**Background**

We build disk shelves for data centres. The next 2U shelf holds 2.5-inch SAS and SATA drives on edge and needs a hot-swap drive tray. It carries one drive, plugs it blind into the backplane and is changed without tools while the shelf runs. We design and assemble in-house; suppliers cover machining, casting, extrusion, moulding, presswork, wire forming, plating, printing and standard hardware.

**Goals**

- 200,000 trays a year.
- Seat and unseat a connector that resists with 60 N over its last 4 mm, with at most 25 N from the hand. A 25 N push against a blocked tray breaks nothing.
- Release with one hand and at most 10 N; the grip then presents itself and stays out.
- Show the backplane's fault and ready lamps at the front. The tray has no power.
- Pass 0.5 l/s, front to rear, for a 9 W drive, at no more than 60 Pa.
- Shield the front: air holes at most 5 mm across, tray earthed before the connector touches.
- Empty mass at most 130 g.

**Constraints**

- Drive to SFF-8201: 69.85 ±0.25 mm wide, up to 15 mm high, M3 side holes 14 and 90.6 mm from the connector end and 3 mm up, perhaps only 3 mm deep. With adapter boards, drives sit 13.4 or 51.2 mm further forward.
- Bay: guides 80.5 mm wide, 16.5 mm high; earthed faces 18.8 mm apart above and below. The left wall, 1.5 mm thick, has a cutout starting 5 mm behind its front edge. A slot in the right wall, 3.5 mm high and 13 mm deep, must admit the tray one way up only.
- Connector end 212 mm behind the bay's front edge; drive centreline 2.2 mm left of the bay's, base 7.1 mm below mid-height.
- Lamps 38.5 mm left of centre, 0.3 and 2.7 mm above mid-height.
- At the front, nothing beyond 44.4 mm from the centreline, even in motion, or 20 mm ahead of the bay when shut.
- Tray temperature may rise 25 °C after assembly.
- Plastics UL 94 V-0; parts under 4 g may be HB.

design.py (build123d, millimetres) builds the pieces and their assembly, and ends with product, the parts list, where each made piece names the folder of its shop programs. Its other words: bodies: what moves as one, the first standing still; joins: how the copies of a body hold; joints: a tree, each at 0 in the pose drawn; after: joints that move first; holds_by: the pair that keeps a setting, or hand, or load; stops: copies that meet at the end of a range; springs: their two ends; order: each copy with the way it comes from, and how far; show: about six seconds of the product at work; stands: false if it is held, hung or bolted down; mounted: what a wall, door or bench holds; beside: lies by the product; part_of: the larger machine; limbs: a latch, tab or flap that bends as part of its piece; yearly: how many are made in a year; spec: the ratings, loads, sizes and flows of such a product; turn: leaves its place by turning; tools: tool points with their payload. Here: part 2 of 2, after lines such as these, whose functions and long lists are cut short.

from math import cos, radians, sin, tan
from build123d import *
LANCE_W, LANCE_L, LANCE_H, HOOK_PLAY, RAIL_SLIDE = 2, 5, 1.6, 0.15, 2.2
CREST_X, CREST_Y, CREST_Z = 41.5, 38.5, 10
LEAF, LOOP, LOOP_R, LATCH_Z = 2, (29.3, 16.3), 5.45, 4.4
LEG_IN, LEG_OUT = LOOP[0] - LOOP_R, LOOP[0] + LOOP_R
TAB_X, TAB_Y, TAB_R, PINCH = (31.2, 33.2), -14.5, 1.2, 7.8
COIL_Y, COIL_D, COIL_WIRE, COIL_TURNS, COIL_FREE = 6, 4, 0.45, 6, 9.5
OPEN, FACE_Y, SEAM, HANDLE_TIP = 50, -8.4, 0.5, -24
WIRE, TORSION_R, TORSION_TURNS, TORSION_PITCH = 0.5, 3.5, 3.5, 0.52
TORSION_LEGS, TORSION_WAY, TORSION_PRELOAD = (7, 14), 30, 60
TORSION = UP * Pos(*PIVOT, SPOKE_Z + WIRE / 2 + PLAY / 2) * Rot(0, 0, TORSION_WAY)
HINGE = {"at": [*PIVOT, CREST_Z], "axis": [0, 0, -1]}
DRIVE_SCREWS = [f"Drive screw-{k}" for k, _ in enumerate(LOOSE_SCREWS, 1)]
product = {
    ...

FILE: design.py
    "stops": [{"joint": "swing", "at": OPEN, "between": ["Handle-1", "Body-1"]}, {"joint": "tab", "at": PINCH, "between": ["tab", "Handle-1"]}],
    "springs": [{"copy": "Latch spring-1", "from": ["handle", [LEG_IN + LEAF, COIL_Y, CREST_Z]], "to": ["tab", [LEG_OUT - LEAF, COIL_Y, CREST_Z]]},
                {"copy": "Handle spring-1", "from": ["handle", (TORSION * Pos(TORSION_LEGS[0], -TORSION_R)).position],
                 "to": ["tray", (TORSION * Pos(TORSION_LEGS[1], TORSION_R, TORSION_TURNS * TORSION_PITCH)).position]}],

    "order": [
        {"put": ["Pan-1"]},
        {"put": ["Part label-1", "Part label-2"], "from": [1, 0, 0], "travel": 10},
        {"put": ["Fault pipe-1", "Ready pipe-1"], "from": [-1, 0, 0], "travel": 15},
        {"put": ["EMI spring-1"], "from": [0, -1, 0], "travel": 55},
        {"put": ["Left rail-1"], "path": [[0, -RAIL_SLIDE, 0], [-20, 0, 0]]},
        {"put": ["Right rail-1"], "path": [[0, -RAIL_SLIDE, 0], [20, 0, 0]]},
        {"put": ["Body-1"], "from": [0, -1, 0], "travel": 45},
        {"put": ["Body screw-1", "Body screw-2"], "from": [0, 1, 0], "travel": 30},
        {"put": ["Indicator cap-1"], "from": [0, -1, 0], "travel": 20},
        {"group": "lever", "steps": [{"put": ["Latch-1"]},
                                     {"put": ["Latch spring-1"], "from": [0, 0, 1], "travel": 12},
                                     {"put": ["Handle-1"], "from": [0, -1, 0], "travel": 35},
                                     {"put": ["Handle spring-1"], "from": [0, 0, 1], "travel": 12}]},
        {"put": ["@lever"], "turn": {**HINGE, "angle": OPEN / 2}, "path": [[30, 0, 0], [0, -35, 0]]},
        {"put": ["Axle-1"], "from": [0, 0, -1], "travel": 18},
        {"put": ["Pivot screw-1"], "from": [0, 0, 1], "travel": 12},
        {"put": ["Warning label-1"], "from": [0, 0, 1], "travel": 10},
        {"put": DRIVE_SCREWS, "from": [0, 0, 1], "travel": 20},
    ],
    "show": [{"move": {"tab": PINCH}, "seconds": 0.9}, {"move": {"swing": OPEN}, "seconds": 1.4}, {"move": {"tab": 0}, "seconds": 0.8},
             {"move": {"swing": 5}, "seconds": 1.6}, {"move": {"tab": PINCH}, "seconds": 0.4}, {"move": {"swing": 0}, "seconds": 0.5},
             {"move": {"tab": 0}, "seconds": 0.4}],
    "stands": False, "part_of": "disk shelf", "mounted": ["Left rail-1", "Right rail-1"], "beside": DRIVE_SCREWS,
    "spec": {"size": [228, None, 20], "grams": 118, "mates": [["Pan-1", "drive 2.5 bay"]],
             "swap": {"pull": [0, -1, 0], "grip": "Handle-1", "release": "tab", "tools": False},
             "air": {"in": [0, -1, 0], "watts": 9, "rise": 15},
             "loads": [{"joint": "swing", "newtons": 25}]},
}
